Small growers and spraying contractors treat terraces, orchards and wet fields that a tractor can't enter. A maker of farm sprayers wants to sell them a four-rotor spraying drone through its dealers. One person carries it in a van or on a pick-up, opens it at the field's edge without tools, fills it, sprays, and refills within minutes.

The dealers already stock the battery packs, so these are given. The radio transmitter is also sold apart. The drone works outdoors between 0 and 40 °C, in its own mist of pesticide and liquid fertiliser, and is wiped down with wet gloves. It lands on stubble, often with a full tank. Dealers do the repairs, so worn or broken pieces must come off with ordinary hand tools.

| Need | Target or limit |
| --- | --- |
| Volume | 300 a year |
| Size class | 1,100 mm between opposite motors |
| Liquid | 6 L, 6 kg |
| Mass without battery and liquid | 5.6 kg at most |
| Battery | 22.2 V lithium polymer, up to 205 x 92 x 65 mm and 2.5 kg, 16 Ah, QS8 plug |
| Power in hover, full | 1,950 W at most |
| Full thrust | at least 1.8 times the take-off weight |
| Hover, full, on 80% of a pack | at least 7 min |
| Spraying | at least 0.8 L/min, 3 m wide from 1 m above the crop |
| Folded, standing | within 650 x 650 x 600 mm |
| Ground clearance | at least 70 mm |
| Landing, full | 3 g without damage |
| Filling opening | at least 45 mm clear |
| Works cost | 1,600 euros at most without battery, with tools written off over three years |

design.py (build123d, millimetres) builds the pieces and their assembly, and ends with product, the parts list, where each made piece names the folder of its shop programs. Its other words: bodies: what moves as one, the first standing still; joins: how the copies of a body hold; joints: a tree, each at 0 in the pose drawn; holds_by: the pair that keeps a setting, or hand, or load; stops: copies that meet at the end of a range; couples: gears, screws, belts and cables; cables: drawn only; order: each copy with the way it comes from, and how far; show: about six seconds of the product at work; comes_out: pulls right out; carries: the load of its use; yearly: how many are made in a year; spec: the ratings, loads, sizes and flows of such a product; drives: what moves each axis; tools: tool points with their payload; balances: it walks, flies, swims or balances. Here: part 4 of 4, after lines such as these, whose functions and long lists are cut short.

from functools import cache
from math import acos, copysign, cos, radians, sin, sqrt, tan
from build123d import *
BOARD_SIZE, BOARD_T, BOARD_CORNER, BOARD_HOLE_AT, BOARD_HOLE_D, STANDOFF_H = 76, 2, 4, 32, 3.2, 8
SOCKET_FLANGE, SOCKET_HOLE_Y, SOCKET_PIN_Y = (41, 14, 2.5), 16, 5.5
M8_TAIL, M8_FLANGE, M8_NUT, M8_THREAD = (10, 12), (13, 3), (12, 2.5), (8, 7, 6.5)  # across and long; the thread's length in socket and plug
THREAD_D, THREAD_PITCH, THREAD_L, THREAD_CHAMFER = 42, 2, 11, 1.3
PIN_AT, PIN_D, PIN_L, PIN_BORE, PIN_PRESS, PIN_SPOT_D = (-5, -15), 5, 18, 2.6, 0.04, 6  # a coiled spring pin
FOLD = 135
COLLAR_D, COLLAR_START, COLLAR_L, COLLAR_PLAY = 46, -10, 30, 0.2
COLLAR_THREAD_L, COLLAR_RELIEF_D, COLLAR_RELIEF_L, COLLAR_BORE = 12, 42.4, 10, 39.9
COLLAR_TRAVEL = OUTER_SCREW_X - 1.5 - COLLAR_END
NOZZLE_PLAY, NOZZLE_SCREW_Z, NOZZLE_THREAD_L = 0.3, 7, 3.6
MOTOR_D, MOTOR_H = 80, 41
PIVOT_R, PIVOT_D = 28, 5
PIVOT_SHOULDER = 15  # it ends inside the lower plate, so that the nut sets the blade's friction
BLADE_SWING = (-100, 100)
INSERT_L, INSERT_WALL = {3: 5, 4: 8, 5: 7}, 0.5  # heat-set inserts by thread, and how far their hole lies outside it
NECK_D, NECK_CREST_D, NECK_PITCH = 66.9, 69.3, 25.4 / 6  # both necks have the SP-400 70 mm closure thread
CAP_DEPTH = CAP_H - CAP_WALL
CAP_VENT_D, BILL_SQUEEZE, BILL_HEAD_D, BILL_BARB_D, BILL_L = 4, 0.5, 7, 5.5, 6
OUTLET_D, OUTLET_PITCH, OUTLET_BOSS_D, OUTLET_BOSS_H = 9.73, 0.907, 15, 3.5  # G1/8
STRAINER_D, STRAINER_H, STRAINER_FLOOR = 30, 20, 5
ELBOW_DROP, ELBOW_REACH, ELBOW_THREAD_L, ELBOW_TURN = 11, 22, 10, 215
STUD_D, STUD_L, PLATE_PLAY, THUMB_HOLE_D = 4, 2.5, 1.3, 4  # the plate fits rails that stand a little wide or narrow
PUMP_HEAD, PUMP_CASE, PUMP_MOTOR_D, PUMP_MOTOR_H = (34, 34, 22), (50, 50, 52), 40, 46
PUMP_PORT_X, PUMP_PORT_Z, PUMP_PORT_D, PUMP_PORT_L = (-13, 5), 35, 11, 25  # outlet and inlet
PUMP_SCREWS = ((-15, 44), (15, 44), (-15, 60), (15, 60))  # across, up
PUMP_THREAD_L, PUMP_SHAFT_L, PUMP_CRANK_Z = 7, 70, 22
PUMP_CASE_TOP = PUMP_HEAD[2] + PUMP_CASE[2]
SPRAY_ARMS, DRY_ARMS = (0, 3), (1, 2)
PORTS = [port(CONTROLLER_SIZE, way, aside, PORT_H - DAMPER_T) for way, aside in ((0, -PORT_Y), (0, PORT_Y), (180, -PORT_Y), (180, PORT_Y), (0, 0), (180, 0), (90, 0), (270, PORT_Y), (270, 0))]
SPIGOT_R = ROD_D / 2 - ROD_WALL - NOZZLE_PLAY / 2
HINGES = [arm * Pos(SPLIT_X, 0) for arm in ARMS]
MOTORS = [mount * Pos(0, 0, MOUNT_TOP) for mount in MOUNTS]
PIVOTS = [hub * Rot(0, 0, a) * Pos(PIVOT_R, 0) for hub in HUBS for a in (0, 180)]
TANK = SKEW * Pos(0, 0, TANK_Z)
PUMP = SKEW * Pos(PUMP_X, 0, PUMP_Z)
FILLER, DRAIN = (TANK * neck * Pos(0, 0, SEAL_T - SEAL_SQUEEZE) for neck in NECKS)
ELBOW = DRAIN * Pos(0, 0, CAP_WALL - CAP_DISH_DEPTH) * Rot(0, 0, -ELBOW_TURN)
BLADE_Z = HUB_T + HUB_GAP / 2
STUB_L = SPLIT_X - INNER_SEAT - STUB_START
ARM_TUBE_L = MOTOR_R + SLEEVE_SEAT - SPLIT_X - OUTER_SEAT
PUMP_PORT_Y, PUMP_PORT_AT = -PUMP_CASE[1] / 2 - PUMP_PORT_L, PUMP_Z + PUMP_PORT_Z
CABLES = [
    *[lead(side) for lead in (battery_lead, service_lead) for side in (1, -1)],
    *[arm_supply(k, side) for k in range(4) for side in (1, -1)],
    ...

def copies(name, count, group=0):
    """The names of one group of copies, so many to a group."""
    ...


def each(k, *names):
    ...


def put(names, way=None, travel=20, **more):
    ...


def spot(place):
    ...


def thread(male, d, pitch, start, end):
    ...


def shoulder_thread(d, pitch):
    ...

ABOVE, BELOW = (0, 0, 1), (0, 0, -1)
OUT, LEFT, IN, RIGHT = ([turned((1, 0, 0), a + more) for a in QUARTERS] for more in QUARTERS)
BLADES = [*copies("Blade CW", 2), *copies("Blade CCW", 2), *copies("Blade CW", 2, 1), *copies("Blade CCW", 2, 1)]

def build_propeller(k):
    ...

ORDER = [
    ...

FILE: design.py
    put("@undercarriage", BELOW, 40),
    *[step for k in range(4) for step in (put(f"Leg bolt-{k + 1}", LEFT[k], 35), put(f"Leg nut-{k + 1}", RIGHT[k], 10))],
    put("Pump plug-1", BELOW, 10), put("Cable tie-1", in_place="tied"),
    *[step for k in range(4) for step in build_propeller(k)],
]


def arm_bodies(k):
    n = k + 1
    spray = [*each(SPRAY_ARMS.index(k), "Rod socket", "Rod peg", "Drop rod", "Nozzle", "Nozzle screw"), *copies("Rod screw", 2, SPRAY_ARMS.index(k))] if k in SPRAY_ARMS else []
    return {
        f"arm {n}": [*each(k, "Outer hinge", "Arm tube", "Motor mount", "Mount pinch screw", "Mount set screw", "Mount lid", "Speed controller", "Motor base", "Stator core", "Stator winding"),
                     *each(k, "Collar stop screw", "Wave washer"), *copies("Phase plug", 3, k), *copies("Lid screw", 4, k), *copies("Motor screw", 4, k), *copies("Bearing outer ring", 2, k), *spray],
        f"collar {n}": each(k, "Lock collar", "Collar O-ring"),
        f"rotor {n}": [*each(k, "Motor bell", "Magnet ring", "Motor shaft", "Bearing spacer", "Shaft washer", "Shaft screw"), *[name for piece in ("Bearing inner ring", "Hub plate", "Pivot screw", "Pivot nut") for name in copies(piece, 2, k)],
                       *[name for piece in ("Hub spacer", "Hub screw", "Blade washer") for name in copies(piece, 4, k)]],
        f"blade {n}a": [BLADES[2 * k]],
        f"blade {n}b": [BLADES[2 * k + 1]],
    }


COLLAR_TURNS = COLLAR_TRAVEL / THREAD_PITCH * 360
PARKED = {"a": 90, "b": -90}


def arm_joints(k):
    n = k + 1
    return [
        {"name": f"fold {n}", "type": "hinge", "on": "frame", "moves": f"arm {n}", "at": spot(HINGES[k] * Pos(*PIN_AT)), "axis": list(BELOW), "range": [0, FOLD],
         "after": {f"lock {n}.turn": COLLAR_TURNS, **{f"blade {n}{m}": angle for m, angle in PARKED.items()}}, "holds_by": each(k, "Hinge pin", "Outer hinge")},  # open, the collar locks it as well
        {"name": f"lock {n}", "type": "turn-slide", "on": f"arm {n}", "moves": f"collar {n}", "at": spot(HINGES[k]), "axis": [round(v) for v in OUT[k]],
         "range": {"slide": [0, COLLAR_TRAVEL], "turn": [0, COLLAR_TURNS]}, "holds_by": each(k, "Collar O-ring", "Outer hinge")},
        {"name": f"rotor {n}", "type": "hinge", "on": f"arm {n}", "moves": f"rotor {n}", "at": spot(MOTORS[k] * Pos(0, 0, MOTOR_H / 2)), "axis": list(ABOVE if k % 2 else BELOW)},
        *[{"name": f"blade {n}{m}", "type": "hinge", "on": f"rotor {n}", "moves": f"blade {n}{m}", "at": spot(PIVOTS[2 * k + i] * Pos(0, 0, BLADE_Z)), "axis": list(ABOVE), "range": list(BLADE_SWING),
           "holds_by": [f"Blade washer-{4 * k + 2 * i + 2}", BLADES[2 * k + i]]} for i, m in enumerate(PARKED)],
    ]


def arm_joins(k):
    n = k + 1
    return [
        *[[name, f"Stub tube-{n}", "clamp"] for half in ("Root clamp", "Root cap") for name in copies(half, 2, k)],
        [*each(k, "Cable grommet", "Stub tube"), "press"], [*each(k, "Stub tube", "Inner hinge"), "glue"], [*each(k, "Arm tube", "Outer hinge"), "glue"], [*each(k, "Hinge pin", "Inner hinge"), "press"],
        [*each(k, "Motor mount", "Arm tube"), "clamp"], [*each(k, "Speed controller", "Mount lid"), "glue"],
        [*each(k, "Stator core", "Motor base"), "glue"], [*each(k, "Magnet ring", "Motor bell"), "glue"], [*each(k, "Motor shaft", "Motor bell"), "press"],
        [f"Bearing outer ring-{2 * k + 1}", f"Motor base-{n}", "press"], *[[plug, f"Speed controller-{n}", "press"] for plug in copies("Phase plug", 3, k)],
        [f"Arm socket-{n}", "Distribution board-1", "solder"], [*each(k, "Arm plug", "Arm socket"), "press"],
        [*each(k, "Leg socket", "Stub tube"), "clamp"], [*each(k, "Leg strap", "Stub tube"), "clamp"], [*each(k, "Tank bracket", "Leg"), "clamp"], [*each(k, "Foot plug", "Leg"), "press"],
        [f"Rim gasket-{n}", "Centre tray-1", "glue"], [f"Slot apron-{n}", "Cover-1", "glue"], [f"Cover post-{n}", "Cover-1", "glue"], [f"Arm sill-{n}", f"Root clamp-{2 * n}", "glue"],
        # The knurled inserts are pressed in hot. Those of the tank go into its blind pockets after moulding, and a leak test follows.
        [*each(k, "Post insert", "Cover post"), "press"], *[[name, "Tank-1", "press"] for name in each(k, "Ear insert", "Rail insert", "Pump insert")],
    ]


def made(name, material, finish, *threads):
    return {name: {"folder": name.lower().replace(" ", "_"), "material": material, "finish": finish, **({"threads": list(threads)} if threads else {})}}


def bought(name, sold_as, material, finish, grams, *threads, **more):
    return {name: {"bought": sold_as, "material": material, "finish": finish, "grams": grams, **({"threads": list(threads)} if threads else {}), **more}}


def standard(sold_as, *names, finish, **more):
    return {name: {"bought": sold_as, "finish": finish, **more} for name in names}


def stainless(sold_as, *names, finish="blackened steel"):
    """Screws and nuts stand in the spray: they are A2."""
    return standard(f"{sold_as} stainless", *names, finish=finish, material="stainless steel 304")


ALLOY, STRONG_ALLOY, SHEET_ALLOY = "aluminium 6061-T6", "aluminium 7075-T6", "aluminium 5052-H32"
LAMINATE = "phenolic laminate"
ANODISED, CARBON, WHITE = "#333335 anodised aluminium", "#262628 plastic", "#ececec plastic"
PUMP_UNIT = "brushless motor with diaphragm spray pump, 6S 22.2 V 45 W, 3 L/min, 4 bar, push-in 8 mm in and 6 mm out"
STATOR_UNIT = "wound outrunner stator 7220, 36 slots, 0.2 mm laminations, 210 KV, 22.2 V, 56 A continuous, 70 A peak"
THUMB_SCREW = ("knurled thumb screw M3 x 8, with collar and nylon locking patch, head 12 x 7.5", "stainless steel", "stainless steel", 3.5, thread(True, 3, 0.5, (0, 0, 0), (0, 0, -8)))
M8_SOCKET = "sealed M8 panel socket with its nut, potted, three poles, IP67, 60 V, 3 A"
FLOWS = [
    {"of": "water", "bar": 0.02, "in": spot(FILLER * Pos(BILL_HEAD_D, 0, -1)), "out": spot(ELBOW * Pos(ELBOW_REACH - 1, 0, ELBOW_DROP)), "bore": 1},
    {"of": "water", "bar": 4, "in": spot(PUMP * Pos(PUMP_PORT_X[1], PUMP_PORT_Y + 1, PUMP_PORT_Z)), "out": spot(PUMP * Pos(PUMP_PORT_X[0], PUMP_PORT_Y + 1, PUMP_PORT_Z)), "bore": 4},
]

product = {
    "name": "Folding agricultural spraying quadcopter 6 L",
    "yearly": 300,
    "pieces": {
        **made("Centre tray", ALLOY, "#8e8e90 anodised aluminium"),
        **made("Rim gasket", "foam", "#707072 foam"),
        **made("Arm sill", "foam", "black foam"),
        **made("Socket gasket", "foam", "black foam"),
        **made("Slot apron", "rubber EPDM", "black rubber"),
        **made("Cover", "ASA", "#a4a4a6 plastic"),
        **made("Cover post", "ASA", "#a4a4a6 plastic"),
        **made("Root clamp", ALLOY, "#8e8e90 anodised aluminium"),
        **made("Root cap", ALLOY, "#8e8e90 anodised aluminium"),
        **made("Deck", LAMINATE, CARBON),
        **made("Distribution board", "FR4", "green"),
        **made("Socket bracket", SHEET_ALLOY, ANODISED),
        **made("Damper pad", "foam", "black foam"),
        **made("Cable grommet", "rubber EPDM", "black rubber"),
        **made("Inner hinge", STRONG_ALLOY, ANODISED, thread(True, THREAD_D, THREAD_PITCH, (-THREAD_L, 0, 0), (0, 0, 0))),
        **made("Outer hinge", STRONG_ALLOY, ANODISED),
        **made("Lock collar", ALLOY, ANODISED, thread(False, THREAD_D, THREAD_PITCH, (COLLAR_START, 0, 0), (COLLAR_START + COLLAR_THREAD_L, 0, 0))),
        **made("Motor mount", ALLOY, ANODISED),
        **made("Mount lid", STRONG_ALLOY, ANODISED),
        **made("Motor base", ALLOY, ANODISED),
        **made("Motor bell", ALLOY, "#48484a anodised aluminium"),
        **made("Motor shaft", "stainless steel 303", "stainless steel"),
        **made("Bearing spacer", ALLOY, "aluminium"),
        **made("Hub plate", STRONG_ALLOY, ANODISED),
        **made("Blade CW", "PA6-GF30", "#2e2c2e plastic"),
        **made("Blade CCW", "PA6-GF30", "#2e2c2e plastic"),
        **made("Rod socket", ALLOY, ANODISED),
        **made("Drop rod", ALLOY, ANODISED),
        **made("Leg socket", ALLOY, ANODISED),
        **made("Leg strap", STRONG_ALLOY, ANODISED),
        **made("Leg", ALLOY, ANODISED),
        **made("Tank bracket", STRONG_ALLOY, ANODISED),
        **made("Tank", "HDPE", WHITE),
        **made("Filler cap", "PP", WHITE),
        **made("Drain cap", "PP", WHITE),
        **made("Cap gasket", "rubber EPDM", "black rubber"),
        **made("Tray strip", LAMINATE, CARBON),
        **made("Plate rail", ALLOY, "#8e8e90 anodised aluminium"),
        **made("Battery plate", LAMINATE, CARBON),
        **made("Pump hanger", SHEET_ALLOY, ANODISED),
        **bought("Stub tube", f"carbon fibre tube 30 x 28, ground to h9, {STUB_L} long, drilled", "carbon fibre", CARBON, 28),
        **bought("Arm tube", f"carbon fibre tube 30 x 28, ground to h9, {ARM_TUBE_L} long, drilled", "carbon fibre", CARBON, 27),
        **bought("Stator core", STATOR_UNIT, "electrical steel", "#5f6e2c paint", 146),
        **bought("Stator winding", STATOR_UNIT, "copper", "copper", 76),
        **bought("Magnet ring", "outrunner rotor magnet ring 78 x 21, 42 poles, N45SH", "steel", "nickel", 84),
        **bought("Speed controller", "brushless speed controller 6S 25.2 V 80 A, potted, phase current limit set to 70 A, supply current limit to 60 A", "aluminium", "black plastic", 50),
        **bought("Flight controller", "agricultural flight controller 5 V 3 W, with gyros, accelerometers and barometer", "aluminium", "#4a4d55 plastic", 55),
        **bought("Power module", "flight controller power module, 6S in, 5 V 3 A out", "ABS", "black plastic", 22),
        **bought("Radio receiver", "radio control receiver 2.4 GHz 5 V, with telemetry", "ABS", "black plastic", 14),
        **bought("Satellite receiver", "GNSS receiver with compass, 5 V", "ABS", "black plastic", 22),
        **bought("Pump controller", "brushless speed controller 6S 25.2 V 40 A", "PVC", "black plastic", 30),
        **bought("Status lamp", "panel status lamp, red and green LED 5 V, 6 mm hole", "PC", "#6a6a6c plastic", 1.5),
        **bought("Warning label", "self-adhesive label 90 x 40, vinyl, printed under a clear laminate: BLADES CAN START. PULL BATTERY PLUG BEFORE FILLING", "PVC", "#f0c020 plastic", 1),
        **bought("Battery socket", "QS8 anti-spark power socket for the battery plug, with mounting lugs, 110 A, 300 A peak", "PA6", "black plastic", 22),
        **bought("Arm socket", "XT60PW-F board power socket, 30 A, 60 A peak", "PA6", "#d89a1c plastic", 4),
        **bought("Arm plug", "XT60 power plug, 30 A, 60 A peak", "PA6", "#d89a1c plastic", 4),
        **bought("Branch plug", "XT30 power plug, 15 A", "PA6", "#d89a1c plastic", 1),
        **bought("Phase plug", "gold bullet plug 4 mm in an insulating sleeve, 70 A", "brass", "black plastic", 1),

        **bought("Signal plug", "keyed signal plug, 1.25 mm pitch, 1 A", "PBT", "white plastic", 0.1),
        **bought("Pump socket", M8_SOCKET, "brass", "nickel", 6, thread(True, M8_TAIL[0], 0.75, (0, 0, 0), (0, 0, -M8_TAIL[1])), thread(False, M8_THREAD[0], 1, (0, 0, M8_FLANGE[1]), (0, 0, M8_FLANGE[1] - M8_THREAD[1]))),
        **bought("Pump socket nut", M8_SOCKET, "brass", "nickel", 1, thread(False, M8_TAIL[0], 0.75, (0, 0, 0), (0, 0, M8_NUT[1]))),
        **bought("Pump plug", "sealed M8 right-angle plug, moulded on its lead, three poles, IP67, 60 V, 3 A", "brass", "black plastic", 6, thread(True, M8_THREAD[0], 1, (0, 0, 0), (0, 0, -M8_THREAD[2]))),
        **bought("Service socket", "XT90E-M panel power socket, 45 A, 90 A peak", "PA6", "#d89a1c plastic", 14, *[thread(False, 3, 0.5, (0, y, 0), (SOCKET_FLANGE[2], y, 0)) for y in (-SOCKET_HOLE_Y, SOCKET_HOLE_Y)]),
        **bought("Pump body", PUMP_UNIT, "PP", "#2e2c2e plastic", 190, *[thread(False, 3, 0.5, (PUMP_CASE[0] / 2, y, z), (PUMP_CASE[0] / 2 - PUMP_THREAD_L, y, z)) for y, z in PUMP_SCREWS]),
        **bought("Pump rotor", PUMP_UNIT, "steel", "steel", 50),
        **bought("Nozzle", "anti-drip spray nozzle with flat-fan tip 110-015, 0.5 L/min at 2 bar, push-in 6 mm, M3 insert", "acetal", "#3f8f22 plastic", 24,
                 thread(False, 3, 0.5, (SPIGOT_R, 0, NOZZLE_SCREW_Z), (SPIGOT_R - NOZZLE_THREAD_L, 0, NOZZLE_SCREW_Z))),
        **bought("Vent valve", "duckbill check valve, snap-in for a 4 mm hole", "rubber EPDM", "#ececec rubber", 0.1, flexible=True),
        **bought("Cable tie", "cable tie 2.5 x 100, nylon, 80 N", "PA66", "black plastic", 0.3, flexible=True),
        **bought("Hose tee", "push-in union tee, 6 mm tube, 10 bar", "PBT", "black plastic", 8),
        **bought("Outlet elbow", "push-in elbow G1/8 with long thread and captive sealing ring, 8 mm tube, acetal, 10 bar", "acetal", WHITE, 5, thread(True, OUTLET_D, OUTLET_PITCH, (0, 0, 0), (0, 0, -ELBOW_THREAD_L))),
        **bought("Strainer", "suction strainer G1/8, 30 mm, 50 mesh", "PP", WHITE, 5, thread(False, OUTLET_D, OUTLET_PITCH, (0, 0, 0), (0, 0, STRAINER_FLOOR))),
        **bought("Hose grommet", "rubber grommet for an 8 mm hole, 8 x 5, 1.5 mm panel", "rubber", "black rubber", 0.5, flexible=True),
        **bought("Lead grommet", "rubber grommet for a 10 mm hole, 10 x 7, 1.5 mm panel", "rubber", "black rubber", 0.5, flexible=True),
        **bought("Blanking plug", "push-in blanking plug 6 mm", "PP", "black plastic", 0.3),
        **bought("Wave washer", "wave spring washer for a 16 mm bearing, 15.6 x 12.8 x 0.25, 1.25 free, 20 N at 0.9", "spring steel", "steel", 0.12, flexible=True),
        **bought("Tee spacer", "aluminium round spacer M3 x 8, plain, outside 6", "aluminium", "aluminium", 0.44),
        **bought("Inlet spacer", "aluminium round spacer M3 x 5, plain, outside 6", "aluminium", "aluminium", 0.27),
        **bought("Foot plug", "push-in rubber foot for tube 18 x 1", "rubber", "black rubber", 2),
        **bought("Board standoff", "hexagon standoff M3 x 8, female-female, 5.5 across flats, brass", "brass", "brass", 1.41, *[thread(False, 3, 0.5, (0, 0, z), (0, 0, STANDOFF_H / 2)) for z in (0, STANDOFF_H)]),
        **bought("Hub spacer", "aluminium round spacer M3 x 8, plain, outside 6", "aluminium", ANODISED, 0.44),
        **bought("Blade washer", "ptfe washer M5, 5.3 x 10 x 1", "ptfe", "black plastic", 0.12),
        **bought("Pivot screw", f"shoulder screw 5 x {PIVOT_SHOULDER}, M4, 12.9, black zinc flake", "alloy steel 12.9", "blackened steel", 4.8, shoulder_thread(PIVOT_D, 0.7)),
        **bought("Plate stud", f"shoulder screw 4 x {STUD_L}, M3, 12.9, black zinc flake", "alloy steel 12.9", "blackened steel", 1.4, shoulder_thread(STUD_D, 0.5)),
        **bought("Thumb screw", *THUMB_SCREW),
        **bought("Cover screw", *THUMB_SCREW),
        **bought("Hinge pin", "heavy coiled spring pin 5 x 18, stainless, ISO 8748", "stainless steel 420", "stainless steel", 2),
        **standard("BEARING 688", "Bearing outer ring", "Bearing inner ring", finish="steel"),
        **standard("ORING 34x1.5", "Collar O-ring", finish="black rubber"),
        # Screws and nuts without a nylon lock are set with thread locker.
        # Tightening: root bolts 0.9 N m, straps and motor mounts 0.5, tank brackets 0.3.
        **stainless("ISO4026 M3x3", "Hinge set screw", "Mount set screw", "Rod peg"),
        **stainless("ISO4026 M3x4", "Collar stop screw", "Leg peg"),
        **stainless("ISO7380 M3x4", "Nozzle screw"),
        **stainless("ISO7380 M3x5", "Board screw", "Socket screw", "Root peg"),
        **stainless("ISO7380 M3x6", "Rod screw"),
        **stainless("ISO7380 M3x8", "Bracket bolt", "Lid screw", "Pump screw"),
        **stainless("ISO7380 M3x12", "Inlet bolt"),
        **stainless("ISO7380 M3x20", "Tee bolt"),
        **stainless("ISO7380 M3x25", "Hub screw", "Leg bolt"),
        **stainless("ISO7380 M4x8", "Hanger screw"),
        **stainless("ISO7380 M4x10", "Motor screw"),
        **stainless("ISO7380 M5x8", "Shaft screw"),  # it carries the thrust; the hub screws carry the torque
        **stainless("ISO7380 M5x16", "Tank screw"),
        **stainless("ISO4762 M3x12", "Mount pinch screw", "Strap screw", "Bracket pinch screw"),
        **stainless("ISO4762 M3x45", "Root bolt"),
        **stainless("ISO4762 M4x10", "Rail screw"),
        **stainless("ISO10511 M3", "Root nut", "Bracket nut"),
        **stainless("ISO4032 M3", "Leg nut"),
        **standard("CLINCH M3", "Tee nut", "Inlet nut", finish="stainless steel", material="stainless steel 304"),
        **stainless("ISO10511 M4", "Pivot nut"),
        **standard("ISO7089 M5", "Shaft washer", finish="stainless steel", material="stainless steel 304"),
        **standard(f"INSERT M3x{INSERT_L[3]}", "Post insert", finish="brass"),
        **standard(f"INSERT M4x{INSERT_L[4]}", "Rail insert", "Pump insert", finish="brass"),
        **standard(f"INSERT M5x{INSERT_L[5]}", "Ear insert", finish="brass"),
    },
    "bodies": {"frame": ["Centre tray-1"], **{name: members for k in range(4) for name, members in arm_bodies(k).items()}, "pump rotor": ["Pump rotor-1"], "filler cap": ["Filler cap-1", "Cap gasket-1", "Vent valve-1"]},
    "joins": [
        *[join for k in range(4) for join in arm_joins(k)],
        *[[*each(k, "Drop rod", "Rod socket"), "glue"] for k in range(2)], *[[name, "Centre tray-1", "press"] for name in (*copies("Tee nut", 2), *copies("Inlet nut", 2))],
        *[[f"Blanking plug-{n + 1}", f"Cable grommet-{k + 1}", "press"] for n, k in enumerate(DRY_ARMS)],
        *[[name, "Flight controller-1", "press"] for name in copies("Signal plug", len(PORTS))], ["Branch plug-1", "Power module-1", "press"], ["Branch plug-2", "Pump controller-1", "press"],
        ["Vent valve-1", "Filler cap-1", "press"], ["Cable tie-1", "Leg-4", "tie"],
        # The avionics, like the speed controllers, are stuck down with tape
        *[[name, "Deck-1", "glue"] for name in each(0, "Damper pad", "Power module", "Radio receiver", "Pump controller")],
        ["Flight controller-1", "Damper pad-1", "glue"], *[[name, "Cover-1", "glue"] for name in each(0, "Satellite receiver", "Status lamp", "Socket gasket", "Warning label")],
        ["Cap gasket-1", "Filler cap-1", "press"], ["Cap gasket-2", "Drain cap-1", "press"],
    ],
    "joints": [
        *[joint for k in range(4) for joint in arm_joints(k)],
        {"name": "pump", "type": "hinge", "on": "frame", "moves": "pump rotor", "at": spot(PUMP * Pos(0, 0, PUMP_CASE_TOP)), "axis": list(ABOVE)},
        # The cap leaves its thread after a turn and a half and is then lifted off
        {"name": "filler cap", "type": "screw", "on": "frame", "moves": "filler cap", "at": spot(FILLER), "axis": list(ABOVE), "pitch": NECK_PITCH, "range": [0, CAP_DEPTH / NECK_PITCH * 360],
         "comes_out": True, "holds_by": ["Cap gasket-1", "Tank-1"]},
    ],
    "stops": [{"joint": f"fold {k + 1}", "at": angle, "between": each(k, "Outer hinge", "Inner hinge")} for k in range(4) for angle in (0, FOLD)],
    # A lock collar is a union nut: it is captive on the outer half, and the inner half's thread draws it along.
    # It leaves the greased thread after five turns, and the hand slides it the rest of the way to its stop screw
    "couples": [{"follows": f"lock {k + 1}.slide", "drive": f"lock {k + 1}.turn", "ratio": THREAD_PITCH / 360, "between": each(k, "Lock collar", "Inner hinge")} for k in range(4)],
    "drives": [
        *[{"joint": f"rotor {k + 1}", "by": each(k, "Stator core", "Magnet ring"), "rated": 2.5, "peak": 3.1, "speed": 20700, "brake": False} for k in range(4)],
        {"joint": "pump", "by": ["Pump body-1", "Pump rotor-1"], "rated": 0.1, "peak": 0.2, "speed": 18000, "brake": False},
    ],
    "tools": [{"on": "Tank-1", "at": spot(TANK * Pos(0, 0, -70)), "payload_kg": 6}],
    "balances": True,
    "cables": CABLES,
    "order": ORDER,
    "show": [
        {"move": {**{f"rotor {n}": 2160 for n in range(1, 5)}, "pump": 2160}, "seconds": 3, "steady": True},
        {"move": {**{f"blade {n}{m}": angle for n in range(1, 5) for m, angle in PARKED.items()}, **{f"lock {n}.turn": COLLAR_TURNS for n in range(1, 5)}}, "seconds": 1.5},
        {"move": {f"fold {n}": FOLD for n in range(1, 5)}, "seconds": 2},
    ],
    "carries": [{"on": ["Tank-1"], "newtons": 68}, {"on": ["Battery plate-1"], "newtons": 25}],
    "spec": {"grams": 5600, "volts": 22.2, "watts": 1950, "flows": FLOWS,
             "loads": [{"on": "Motor mount-1", "newtons": 76, "way": list(ABOVE), "at": spot(MOTORS[0])}]},
}
